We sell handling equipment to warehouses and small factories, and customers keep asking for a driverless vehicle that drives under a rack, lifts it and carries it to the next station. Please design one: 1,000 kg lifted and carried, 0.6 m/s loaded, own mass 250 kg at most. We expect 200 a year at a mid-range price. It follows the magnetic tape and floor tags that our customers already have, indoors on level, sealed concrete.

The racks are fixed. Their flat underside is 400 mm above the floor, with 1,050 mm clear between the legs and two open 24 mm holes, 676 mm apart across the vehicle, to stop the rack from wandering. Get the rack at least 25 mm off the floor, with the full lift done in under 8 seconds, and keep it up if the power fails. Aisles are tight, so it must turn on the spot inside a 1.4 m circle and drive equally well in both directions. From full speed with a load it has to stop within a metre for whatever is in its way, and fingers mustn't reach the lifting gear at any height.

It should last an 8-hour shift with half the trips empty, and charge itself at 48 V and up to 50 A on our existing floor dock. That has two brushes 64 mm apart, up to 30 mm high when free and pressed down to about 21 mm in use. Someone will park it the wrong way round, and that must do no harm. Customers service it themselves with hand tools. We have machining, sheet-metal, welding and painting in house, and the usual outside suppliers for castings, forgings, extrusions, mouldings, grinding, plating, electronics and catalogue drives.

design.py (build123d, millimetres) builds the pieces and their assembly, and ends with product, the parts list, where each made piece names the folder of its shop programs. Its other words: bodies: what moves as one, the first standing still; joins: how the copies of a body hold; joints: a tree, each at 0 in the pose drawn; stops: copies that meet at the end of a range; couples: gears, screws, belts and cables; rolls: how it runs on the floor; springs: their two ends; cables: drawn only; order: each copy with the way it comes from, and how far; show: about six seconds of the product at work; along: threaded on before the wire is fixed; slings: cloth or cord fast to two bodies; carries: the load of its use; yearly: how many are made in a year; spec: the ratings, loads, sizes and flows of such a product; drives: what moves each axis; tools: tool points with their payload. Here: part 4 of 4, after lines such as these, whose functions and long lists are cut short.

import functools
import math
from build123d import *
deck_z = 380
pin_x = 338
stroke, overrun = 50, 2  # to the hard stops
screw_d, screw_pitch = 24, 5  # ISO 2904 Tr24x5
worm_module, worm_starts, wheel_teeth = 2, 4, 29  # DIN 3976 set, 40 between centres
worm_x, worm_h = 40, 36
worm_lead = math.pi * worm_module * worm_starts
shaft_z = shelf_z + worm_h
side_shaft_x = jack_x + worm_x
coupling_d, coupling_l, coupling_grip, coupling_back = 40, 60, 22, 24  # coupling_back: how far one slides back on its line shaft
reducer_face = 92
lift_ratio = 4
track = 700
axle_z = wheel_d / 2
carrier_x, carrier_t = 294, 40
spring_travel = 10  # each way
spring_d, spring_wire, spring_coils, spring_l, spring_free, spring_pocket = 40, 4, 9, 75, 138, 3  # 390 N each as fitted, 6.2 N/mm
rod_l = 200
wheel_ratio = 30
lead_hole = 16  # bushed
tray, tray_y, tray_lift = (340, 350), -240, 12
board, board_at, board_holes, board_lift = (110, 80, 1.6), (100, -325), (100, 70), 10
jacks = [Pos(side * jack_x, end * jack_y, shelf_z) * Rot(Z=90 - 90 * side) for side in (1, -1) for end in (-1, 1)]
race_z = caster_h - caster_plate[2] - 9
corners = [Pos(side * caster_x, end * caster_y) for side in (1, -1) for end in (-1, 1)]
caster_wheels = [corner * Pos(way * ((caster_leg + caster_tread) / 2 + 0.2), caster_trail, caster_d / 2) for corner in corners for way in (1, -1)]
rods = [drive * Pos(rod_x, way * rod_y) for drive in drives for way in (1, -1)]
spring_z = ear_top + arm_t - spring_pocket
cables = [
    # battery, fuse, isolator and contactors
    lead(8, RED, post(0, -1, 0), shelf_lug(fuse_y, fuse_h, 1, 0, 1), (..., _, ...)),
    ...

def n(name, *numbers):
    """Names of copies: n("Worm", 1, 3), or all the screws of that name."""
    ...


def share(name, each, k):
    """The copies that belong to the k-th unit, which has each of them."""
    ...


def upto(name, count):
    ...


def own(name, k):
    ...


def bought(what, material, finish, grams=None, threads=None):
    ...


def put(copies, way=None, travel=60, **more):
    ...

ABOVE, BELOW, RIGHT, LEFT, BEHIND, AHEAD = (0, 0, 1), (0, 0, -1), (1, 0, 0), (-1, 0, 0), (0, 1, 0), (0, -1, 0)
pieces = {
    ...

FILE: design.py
    "Controller": bought("AGV controller 24 V 10 W with CAN, Ethernet and Wi-Fi", "aluminium", "aluminium", 550),
    "DIN rail": bought("DIN rail 35 x 7.5", "steel", "zinc steel"),
    "Terminal block": bought("distribution terminal block 125 A, three poles, with branch fuses", "PA6", "light grey plastic", 200),
    "Converter": bought("DC-DC converter 48 V to 24 V 120 W, with remote on-off", "aluminium", "aluminium", 450),
    "Safety relay": bought("configurable safety relay 24 V, two circuits of two channels: stop buttons and 8k2 edges with manual reset; scanner fields with instant and delayed outputs and automatic restart", "PA6", "yellow plastic", 350),
    "Cable bush": bought(f"rubber grommet, push-in, {lead_hole} x 9", "rubber EPDM", "black rubber", 2),
    "Sensor grommet": bought(f"rubber grommet, push-in, {lead_hole} x 3", "rubber EPDM", "black rubber", 1),
    "Strap pad": bought("self-adhesive foam pad 30 x 200 x 6", "foam", "black rubber", 5),
    "Antenna": bought("Wi-Fi antenna 2.4 and 5 GHz, self-adhesive, with coaxial lead", "PC", "black plastic", 5),
    "Tray spacer": bought(f"spacer 6.4x12x{tray_lift}", "steel", "zinc steel"),
    "Battery stop": bought(f"spacer 6.4x12x{tray_lift}", "steel", "zinc steel"),
    "Board spacer": bought(f"spacer 3.2x6x{board_lift}", "brass", "brass"),
    "Wiring duct": bought("wiring duct 50 x 36", "PVC", "grey plastic", 170),
}

SIDES, JACKS = {1: "right", 2: "left"}, (1, 2, 3, 4)
jack_axes = [list(jack.position) for jack in jacks]


def shaft_train(*numbers):
    return [name for k in numbers for name in (own("Line shaft", k), *share("Coupling", 2, k), *share("Shaft key", 2, k), *share("Set screw, thread lock", 4, k))]


bodies = {"frame": ["Base plate-1"],
          "deck": ["Deck-1", "Hatch-1", "Limit flag-1", *upto("Locating pin", 2), *upto("Top plate", 4), *upto("Lift screw", 4), *upto("Stop disc", 4), *upto("Guide shaft", 8),
                   *upto("Deck pad", 16), *upto("Deck bolt", 16), *n("Hatch screw"), *n("Flag screw, thread lock"), *n("Collar screw, thread lock"), *n("Guide screw, thread lock"), *n("Stop screw, thread lock")],
          "cross shaft": ["Reducer output-1", *upto("Bevel input", 2), *shaft_train(5, 6)],
          "lift rotor": ["Lift motor rotor-1", "Reducer input-1"]}
# The lift's range is the controller's. Just past it the collars of the screws meet the jack covers, or the stop discs the nuts.
joints = [{"name": "lift", "type": "slide", "on": "frame", "moves": "deck", "at": [0, 0, deck_z], "axis": ABOVE, "range": [0, stroke]},
          {"name": "cross shaft", "type": "hinge", "on": "frame", "moves": "cross shaft", "at": [0, 0, shaft_z], "axis": RIGHT},
          {"name": "lift rotor", "type": "hinge", "on": "frame", "moves": "lift rotor", "at": [0, -reducer_face, shaft_z], "axis": BEHIND}]
joins, stops, springs, wheel_couples, wheel_drives = [], [], [], [], []

for k in JACKS:
    x, y, _ = jack_axes[k - 1]
    bodies[f"nut {k}"] = [own("Lift nut", k), own("Wheel key", k), own("Worm wheel", k), *share("Thrust shaft washer", 2, k)]
    bodies[f"caster fork {k}"] = [own("Caster fork", k)]
    joints += [{"name": f"nut {k}", "type": "hinge", "on": "frame", "moves": f"nut {k}", "at": [x, y, shaft_z], "axis": ABOVE},
               {"name": f"caster swivel {k}", "type": "hinge", "on": "frame", "moves": f"caster fork {k}", "at": list((corners[k - 1] * Pos(Z=race_z)).position), "axis": ABOVE}]
    joins += [[own("Wiper", k), own("Jack cover", k), "press"], [own("Worm key", k), own("Worm", k), "press"], [own("Wheel key", k), own("Lift nut", k), "press"],
              [own("Shaft seal", k), own("Seal cap", k), "press"], [own("Protection tube", k), own("Jack housing", k), "glue"]]
    for j in (2 * k - 1, 2 * k):
        bodies[f"caster wheel {j}"] = [own("Caster wheel", j)]
        joints.append({"name": f"caster wheel {j}", "type": "hinge", "on": f"caster fork {k}", "moves": f"caster wheel {j}", "at": list(caster_wheels[j - 1].position), "axis": RIGHT})
        joins += [[own("Guide bush", j), own("Jack housing", k), "press"], [own("Worm bearing inner", j), own("Worm", k), "press"]]
    joins += [[own("Lens", k), own("Diffuser", k), "glue"], [own("Diffuser", k), own("Shell wall", (k + 1) // 2), "glue"], [own("LED lamp strip", k), "Lift plate-1", "glue"]]

for k, side in SIDES.items():
    way, pair = 3 - 2 * k, (2 * k - 1, 2 * k)
    bodies[f"{side} shaft"] = [own("Bevel output", k), *n("Worm", *pair), *n("Worm key", *pair), *share("Worm bearing inner", 4, k), *shaft_train(*pair)]
    bodies[f"{side} carrier"] = [*[own(name, k) for name in ("Carrier", "Wheel motor stator", "Wheel brake", "Wheel encoder", "Hub spindle")], *share("Carrier bush", 4, k),
                                 *n("Spring arm", *pair), *share("Arm bolt, thread lock", 4, k), *share("Wheel motor bolt", 4, k), *share("Spindle bolt", 4, k)]
    bodies[f"{side} wheel"] = [own("Hub", k), own("Rim", k), own("Tyre", k), *share("Rim screw, thread lock", 8, k)]
    bodies[f"{side} rotor"] = [own("Wheel motor rotor", k), own("Hub sun", k)]
    joints += [{"name": f"{side} shaft", "type": "hinge", "on": "frame", "moves": f"{side} shaft", "at": [way * side_shaft_x, 0, shaft_z], "axis": [0, way, 0]},
               {"name": f"{side} suspension", "type": "slide", "on": "frame", "moves": f"{side} carrier", "at": [way * carrier_x, 0, axle_z], "axis": ABOVE, "range": [-spring_travel, spring_travel]},
               {"name": f"{side} wheel", "type": "hinge", "on": f"{side} carrier", "moves": f"{side} wheel", "at": [way * track / 2, 0, axle_z], "axis": RIGHT},
               {"name": f"{side} rotor", "type": "hinge", "on": f"{side} carrier", "moves": f"{side} rotor", "at": [way * carrier_x, 0, axle_z], "axis": RIGHT}]
    # The lower half of the suspension's range is droop, into a dip of the floor. Wound up from under the skirt, the droop nuts lift the tyre, and a dead vehicle can be pushed.
    stops += [{"joint": f"{side} suspension", "at": -spring_travel, "between": [own("Spring arm", pair[0]), own("Droop nut", pair[0])]},
              {"joint": f"{side} suspension", "at": spring_travel, "between": [own("Carrier bush", 4 * k - 3), own("Slide shaft", pair[0])]}]
    wheel_couples.append({"follows": f"{side} rotor", "drive": f"{side} wheel", "ratio": -wheel_ratio, "between": [own("Hub sun", k), own("Hub", k)], "unit": True})
    # 1.27 N m x 30 at 90%, and three times that at peak; 0.6 m/s
    wheel_drives.append({"joint": f"{side} wheel", "by": [own("Wheel motor stator", k), own("Wheel motor rotor", k)], "rated": 34, "peak": 100, "speed": 460, "brake": True})
    joins += [[own("Tyre", k), own("Rim", k), "overmould"], [own("Strap pad", k), own("Battery strap", k), "glue"], [own("Gearbox dowel", k), "Lift plate-1", "press"],
              [own("Shell plug", k), own("Shell socket", k), "snap"], *[[bush, own("Carrier", k), "press"] for bush in share("Carrier bush", 4, k)]]
    joins += [[bush, own(bracket, k), "press"] for bush, bracket in zip([*n("Cable bush", *pair), own("Sensor grommet", k)], ("Scanner bracket", "Sensor bracket", "Sensor bracket"))]
    for j in pair:
        x, y, z = rods[j - 1].position
        springs.append({"copy": own("Spring", j), "from": [f"{side} carrier", [x, y, z + spring_z]], "to": ["frame", [x, y, z + spring_z + spring_l]]})
        joins += [[own("Yoke dowel", j), own("Yoke", k), "press"], [own("Sensor nut", j), own("Sensor bracket", k), "press"]]
        # MIG fillets on the frame
        joins += [[own(a, i), b, "weld"] for a, i, b in (("Rib", j, "Base plate-1"), ("Rib", j, own("Web", k)), ("Rib", j, "Lift plate-1"), ("Caster seat", j, own("Web", k)),
                                                         ("Caster seat", j, own("Rib", j if k == 1 else 7 - j)), ("Caster seat", j, own("Bulkhead", 1 + j % 2)))]
    joins += [[own(name, k), plate, "weld"] for name in ("Web", "Bulkhead") for plate in ("Base plate-1", "Lift plate-1")] + [[own("Web", k), own("Bulkhead", j), "weld"] for j in (1, 2)]
    # TIG seams on the shell
    back = ("Rear wall-1", "Front wall-1")[k - 1]
    joins += [[own("Shoulder", k), "Shell top-1", "weld"], [own("Recess hood", k), back, "weld"], [own("Ledge", k), back, "weld"], [own("Skirt rail", k), own("Shell wall", k), "weld"]]
    joins += [[own(name, k), own("Shell wall", j), "weld"] for name in ("Shoulder", "Recess hood", "Ledge") for j in (1, 2)]
    joins += [[own("Safety edge", k), own("Shell wall", j), "glue"] for j in (1, 2)]

joins += [[own("Shaft key", j), own("Line shaft", (j + 1) // 2), "press"] for j in range(1, 13)]
joins += [["Shell wall-1", "Shell wall-2", "weld"], ["Shoulder-1", "Shoulder-2", "weld"],
          ["Bellows-1", "Shell top-1", "glue"], ["Bellows-1", "Deck-1", "glue"], ["Antenna-1", "Diffuser-4", "glue"], ["Key ring-1", "Switch key-1", "linked"], ["Spare key-1", "Key ring-1", "linked"],
          *[[nut, "Front wall-1", "press"] for nut in upto("Panel nut", 10)], *[[nut, "Rear wall-1", "press"] for nut in n("Panel nut", 11, 12, 13, 14)],
          *[[unit, "DIN rail-1", "snap"] for unit in ("Terminal block-1", "Converter-1", "Safety relay-1")]]

worm_ratio = wheel_teeth / worm_starts
couples = [
    {"follows": "nut 1", "drive": "lift", "ratio": -360 / screw_pitch, "between": ["Lift nut-1", "Lift screw-1"]},
    {"follows": "right shaft", "drive": "nut 1", "ratio": -worm_ratio, "between": ["Worm-1", "Worm wheel-1"]},
    {"follows": "cross shaft", "drive": "right shaft", "ratio": 1, "between": ["Bevel input-1", "Bevel output-1"], "unit": True},
    {"follows": "left shaft", "drive": "cross shaft", "ratio": 1, "between": ["Bevel output-2", "Bevel input-2"], "unit": True},
    *[{"follows": f"nut {k}", "drive": f"{SIDES[(k + 1) // 2]} shaft", "ratio": -1 / worm_ratio, "between": [own("Worm wheel", k), own("Worm", k)]} for k in JACKS[1:]],
    {"follows": "lift rotor", "drive": "cross shaft", "ratio": lift_ratio, "between": ["Reducer input-1", "Reducer output-1"], "unit": True},
    *wheel_couples]


def built(name, steps, way=None, travel=60, **more):
    """A group that is built on the bench, and then put in."""
    return [{"group": name, "steps": steps}, put("@" + name, way, travel, **more)]


def drive_unit(k):
    """The preload nuts go on right up to the rod nuts, which leaves the springs slack while carrier and droop nuts are fitted. They are wound down last, and back first for stripping."""
    out, pair = (RIGHT, LEFT)[k - 1], (2 * k - 1, 2 * k)
    inward = [-v for v in out]
    carrier = [put(own("Carrier", k)), put(n("Carrier bush", 4 * k - 3, 4 * k - 1), ABOVE, 35), put(n("Carrier bush", 4 * k - 2, 4 * k), BELOW, 35), put(n("Spring arm", *pair), ABOVE),
               put(share("Arm bolt, thread lock", 4, k), ABOVE, 30), put([own(name, k) for name in ("Hub spindle", "Hub sun", "Hub")], out), put(share("Spindle bolt", 4, k), inward),
               put([own(name, k) for name in ("Wheel motor stator", "Wheel motor rotor", "Wheel brake", "Wheel encoder")], inward), put(share("Wheel motor bolt", 4, k), inward, 30),
               *built(f"wheel {k}", [put(own("Rim", k)), put(own("Tyre", k), in_place="poured")], out), put(share("Rim screw, thread lock", 8, k), out)]
    return built(f"drive {k}", [
        put(own("Yoke", k)), put(n("Yoke dowel", *pair), ABOVE, 20), put(n("Slide shaft", *pair), BELOW, 20), put(n("Slide screw, thread lock", *pair), ABOVE, 30), put(n("Spring rod", *pair), BELOW, 20),
        put(n("Rod nut", *pair), BELOW, rod_l), put(n("Preload nut", *[2 * j for j in pair]), BELOW, rod_l), put(n("Preload nut", *[2 * j - 1 for j in pair]), BELOW, rod_l),
        put(n("Spring seat", *pair), BELOW, rod_l), put(n("Spring", *pair), BELOW, rod_l), *built(f"carrier {k}", carrier, BELOW, 140), put(n("Droop nut", *pair), BELOW, 20)], BELOW, 240) + [
        put(share("Yoke bolt, thread lock", 4, k), ABOVE, 30), put(n("Slide foot", *pair), BELOW, 30), put(share("Foot bolt, thread lock", 4, k), BELOW, 20)]


def jack_unit(k):
    """Built whole, and wound to the same height as the others. Its coupling is then slid on at the nearest jaw: within 0.15 of that height."""
    x, y, _ = jack_axes[k - 1]
    side, steps = math.copysign(1, x), []
    for j, way in ((2 * k - 1, side), (2 * k, -side)):
        sealed = built(f"seal cap {k}", [put(own("Seal cap", k)), put(own("Shaft seal", k), (0, -way, 0), 15)], (0, way, 0))
        steps += [put([own("Worm bearing inner", j), own("Worm bearing outer", j)], (0, way, 0)), *(sealed if way * y < 0 else [put(own("Blind cap", k), (0, way, 0))]),
                  put(share("Cap screw", 3, j), (0, way, 0), 50)]
    nut = [put(own("Lift nut", k)), put(own("Wheel key", k), (side, 0, 0), 10), put(own("Worm wheel", k), ABOVE)]
    top = [put(own("Top plate", k)), put(share("Guide shaft", 2, k), BELOW, 10), put(share("Guide screw, thread lock", 2, k), ABOVE, 25)]
    return built(f"jack {k}", [
        put(own("Jack housing", k)), put(share("Guide bush", 2, k), ABOVE), put(own("Grease elbow", k), ABOVE, 10),
        put([own("Thrust housing washer", 2 * k - 1), own("Thrust shaft washer", 2 * k - 1)], ABOVE), *built(f"nut {k}", nut, ABOVE, 100),
        put(own("Worm", k), BEHIND, 130, lead=worm_lead, at=[x + side * worm_x, y, shaft_z]), put([own("Thrust housing washer", 2 * k), own("Thrust shaft washer", 2 * k)], ABOVE),
        put(own("Jack cover", k), ABOVE, 25), put(share("Cover screw", 4, k), ABOVE, 25), put(own("Wiper", k), ABOVE, 10), *steps, put(own("Worm key", k), ABOVE, 10),
        put(own("Lift screw", k), ABOVE, 155, lead=screw_pitch, at=jack_axes[k - 1]), put(own("Stop disc", k), BELOW, 20), put(own("Stop screw, thread lock", k), BELOW, 25),
        put(own("Protection tube", k), BELOW, 110), *built(f"top plate {k}", top, ABOVE, 140), put(share("Collar screw, thread lock", 4, k), ABOVE, 25)],
        ABOVE, 120, aside={own("Coupling", 2 * k - 1 + k % 2): [0, -math.copysign(coupling_back, y), 0]}) + [put(share("Jack bolt", 3, k), ABOVE, 30)]


def line_unit(k, way):
    along = (BEHIND, AHEAD) if k < 5 else (RIGHT, LEFT)
    return built(f"line shaft {k}", [put(own("Line shaft", k)), put(share("Shaft key", 2, k), ABOVE, 10), put(own("Coupling", 2 * k - 1), along[0], 30), put(own("Coupling", 2 * k), along[1], 30)],
                 path=[[30 * v for v in way], [0, 0, 100]])


def corner_way(k, sign=1):
    return [sign * math.copysign(v, c) for v, c in zip((0.68, 0.73), jack_axes[k - 1])] + [0]


order = [
    *built("frame", [put("Base plate-1"), put(upto("Web", 2), ABOVE), put(upto("Rib", 4), ABOVE), put("Bulkhead-1", BEHIND), put("Bulkhead-2", AHEAD),
                     put(n("Caster seat", 1, 2), RIGHT, 200), put(n("Caster seat", 3, 4), LEFT, 200), put("Lift plate-1", ABOVE)]),
    *drive_unit(1), *drive_unit(2),
    *[step for k, way in ((1, BEHIND), (2, AHEAD)) for step in (
        put(share("Buffer", 2, k), way, 15), put(own("Shell socket", k), path=[[-60 * v for v in way], [30 * way[1], 0, 0], [0, 0, 150]]),
        put(share("Connector screw, thread lock", 2, k), path=[[-40 * v for v in way], [0, 0, 40], [30 * way[1], 0, 0], [0, 0, 100]]))],
    *[put(own("LED lamp strip", k), corner_way(k)) for k in JACKS], put(upto("Gearbox dowel", 2), ABOVE, 20),
    *[step for k, way in ((1, 1), (2, -1)) for step in (put(own("Wiring duct", k), path=[[-130 * way, 0, 0], [0, 0, 24], [0, 720, 0]]), put(share("Duct screw", 2, k), path=[[-60 * way, 0, 0], [0, 0, 150]]))],
    put(upto("Tray spacer", 4), ABOVE, 260),
    *built("tray", [put("Tray-1"), put(upto("Servo driver", 3) + ["Controller-1", "DIN rail-1"], ABOVE), put(n("Module screw"), ABOVE, 20), put(["Terminal block-1", "Converter-1", "Safety relay-1"], ABOVE),
                    put(upto("Board spacer", 4), ABOVE, 20), put("Interface board-1", ABOVE, 20), put(n("Board screw"), ABOVE, 20)], ABOVE, 260),
    put(n("Tray screw"), ABOVE, 260),
    put(["Isolator-1", "Main fuse-1", *upto("Contactor", 3), "Precharge resistor-1", "Braking resistor-1"], ABOVE, 260), put(n("Power gear screw"), ABOVE, 20),
    *[step for k, way in ((1, RIGHT), (2, LEFT)) for step in built(f"grease block {k}", [
        put(own("Grease block", k)), put(share("Grease union", 2, k), way, 10), put(share("Grease nipple", 2, k), ABOVE, 10)], ABOVE)], put(n("Grease block screw"), ABOVE, 20),
    put(upto("Battery stop", 4), ABOVE, 260), put(n("Battery stop screw"), ABOVE, 25),
    put("Tag reader-1", BELOW, 30), put(n("Reader screw"), BELOW, 30),
    *built("charge contacts", [put("Contact block-1"), put(upto("Contact strip", 2), BELOW, 15), put(n("Strip screw"), BELOW, 40), put(upto("Strip washer", 4), ABOVE, 20), put(upto("Strip nut", 4), ABOVE, 20),
                               put(n("Contact stud"), BELOW, 40), *[put(upto(name, 2), ABOVE, 35) for name in ("Contact sleeve", "Cable lug", "Stud spring washer", "Stud nut")]], BELOW, 40),
    put(n("Contact block screw, thread lock"), BELOW, 20),
    *[step for k, way in ((1, BEHIND), (2, AHEAD)) for step in (
        *built(f"guide sensor {k}", [put(own("Sensor bracket", k)), put(share("Sensor nut", 2, k), ABOVE, 10), put(own("Cable bush", 2 * k), way, 15), put(own("Sensor grommet", k), ABOVE, 10),
                                     put(own("Guide sensor", k), BELOW, 20), put(share("Sensor screw", 2, k), BELOW, 35)], way),
        put(share("Sensor bracket screw, thread lock", 2, k), way, 20))],
    put(["Reducer case-1", "Reducer output-1", "Reducer input-1"], ABOVE), put(share("Gearbox bolt", 4, 3), ABOVE, 80),
    put(["Lift motor stator-1", "Lift motor rotor-1", "Lift brake-1", "Lift encoder-1"], AHEAD, 40), put(n("Lift motor bolt"), AHEAD, 25),
    *[step for k, way in ((1, RIGHT), (2, LEFT)) for step in (
        *line_unit(4 + k, way), put([own(name, k) for name in ("Bevel case", "Bevel output", "Bevel input")], ABOVE, 80, aside={own("Coupling", 6 + 3 * k): [-coupling_back * v for v in way]}),
        put(share("Gearbox bolt", 4, k), ABOVE, 80))],
    *[step for k in JACKS for step in (
        *line_unit(k, BEHIND if k % 2 == 0 else AHEAD), *jack_unit(k),
        put([own("Caster plate", k), own("Caster fork", k), *share("Caster wheel", 2, k)], BELOW, 150), put(share("Caster bolt, thread lock", 4, k), BELOW, 25))],
    put(n("Set screw, thread lock"), ABOVE, 20),
    *built("limit switches", [put("Limit bracket-1"), put(upto("Proximity switch", 2), RIGHT), put(n("Switch nut", 1, 3), LEFT, 20), put(n("Switch nut", 2, 4), RIGHT, 40)], ABOVE),
    put(n("Limit bracket screw, thread lock"), ABOVE, 20), put(upto("Shell post", 10), ABOVE, 20),
    *built("shell", [
        put("Shell top-1"), put("Shoulder-1", BEHIND, 520), put("Shoulder-2", AHEAD, 520), put("Shell wall-1", BELOW, 30), put("Shell wall-2", BELOW, 30),
        put("Recess hood-1", AHEAD), put("Recess hood-2", BEHIND), put("Ledge-1", AHEAD), put("Ledge-2", BEHIND), put("Rear wall-1", AHEAD), put("Front wall-1", BEHIND),
        put("Skirt rail-1", LEFT), put("Skirt rail-2", RIGHT), put(upto("Panel nut", 10), BEHIND, 10), put(n("Panel nut", 11, 12, 13, 14), AHEAD, 10),
        *[step for k in JACKS for step in (put(own("Diffuser", k), corner_way(k, -1)), put(own("Lens", k), corner_way(k)))],
        put("Antenna-1", corner_way(4, -1)), put("Safety edge-1", BEHIND, 220), put("Safety edge-2", AHEAD, 220), put("Sounder-1", BEHIND), put(n("Sounder screw"), AHEAD, 20),
        put("Pendant socket-1", BEHIND), put(n("Socket screw"), BEHIND, 15)], ABOVE, 300),
    put(n("Shell screw"), ABOVE, 20),
    *[step for k, way in ((1, BEHIND), (2, AHEAD)) for step in (
        *built(f"scanner {k}", [put(own("Scanner bracket", k)), put(own("Cable bush", 2 * k - 1), way, 15), put(own("Laser scanner", k), ABOVE), put(share("Scanner screw", 2, k), BELOW, 15)], way, 90),
        put(share("Scanner bracket screw, thread lock", 4, k), way, 90))],
    put("Stop legend disc-2", BEHIND), put(["Emergency stop collar-2", "Emergency stop button-2"], BEHIND), put("Contact unit-7", path=[[0, -90, 0], [0, 0, 150]]),
    put(["Pendant plug-1", "Plug tail-1"], BEHIND), put("Dust cap-1", BEHIND),
    *built("control panel", [
        put("Control plate-1"), put("Stop legend disc-1", AHEAD), put(["Emergency stop collar-1", "Emergency stop button-1"], AHEAD),
        *[put([own("Legend holder", k), own("Legend insert", k)], AHEAD) for k in range(1, 6)],
        *[put([own("Button bezel", k), f"{colour} button-1"], AHEAD) for k, colour in enumerate(("Amber", "Red", "Green"), 1)],
        put(["Power button bezel-1", "Power button-1"], AHEAD), put(["Key switch bezel-1", "Key switch barrel-1", "Switch key-1"], AHEAD), put(upto("Contact unit", 6), BEHIND, 20),
        put(upto("Jog button", 2), AHEAD), put(upto("Jog button nut", 2), BEHIND, 30)], AHEAD, 100),
    put(n("Panel screw"), AHEAD, 15), *[put(own("Shell plug", k), path=[[0, 0, 20], [0, 60 * (2 * k - 3), 0], [0, 0, 200]]) for k in SIDES],
    put("Key ring-1", in_place="opened"), put("Spare key-1", along="Key ring-1"),
    put("Battery-1", ABOVE, 300), *[step for k in SIDES for step in built(f"strap {k}", [put(own("Battery strap", k)), put(own("Strap pad", k), BELOW, 240)], ABOVE, 300)],
    put(n("Strap screw, thread lock"), ABOVE, 20),
    put("Bellows-1", ABOVE, 30), put(upto("Deck pad", 16), ABOVE, 20),
    *built("deck", [put("Deck-1"), put("Limit flag-1", BELOW, 20), put(n("Flag screw, thread lock"), BELOW, 20)], ABOVE, 120),
    put(upto("Deck bolt", 16), ABOVE, 45), put(upto("Locating pin", 2), ABOVE, 30), put("Hatch-1", ABOVE, 20), put(n("Hatch screw"), ABOVE, 20)]

product = {
    "name": "Under-rack lifting warehouse AGV, 1000 kg",
    "yearly": 200,
    "pieces": pieces, "bodies": bodies, "joins": joins, "joints": joints, "stops": stops, "couples": couples, "springs": springs, "cables": cables, "order": order,
    "slings": [["Bellows-1", "frame", "deck"]],
    # Lift: 2.39 N m x 29 at 72% through the gears and 35% in the screws; the driver limits the peak.
    "drives": [{"joint": "lift", "by": ["Lift motor stator-1", "Lift motor rotor-1"], "rated": 21900, "peak": 32800, "speed": 8, "brake": True}, *wheel_drives],
    "rolls": {"along": AHEAD, "wheels": [["right wheel", "Tyre-1"], ["left wheel", "Tyre-2"], *[[f"caster wheel {k}", own("Caster wheel", k)] for k in range(1, 9)]]},
    "tools": [{"on": "Deck-1", "at": [pin_x, 0, deck_z], "payload_kg": 1000}],
    "carries": [{"on": ["Deck-1"], "newtons": 9810}],
    # The watts are the three motors' ratings together. The run time is an estimate for half the trips empty; always loaded, it is 5 hours.
    "spec": {"size": [1100, 900, 380], "grams": 250000, "volts": 48, "watts": 1550, "run_hours": 8},
    "show": [{"light": True, "seconds": 0.3}, {"move": {"roll": 500}, "seconds": 1.3}, {"move": {"lift": stroke}, "seconds": 1.6}, {"move": {"roll": 0}, "seconds": 1.3}, {"move": {"lift": 0}, "seconds": 1.6}],
}
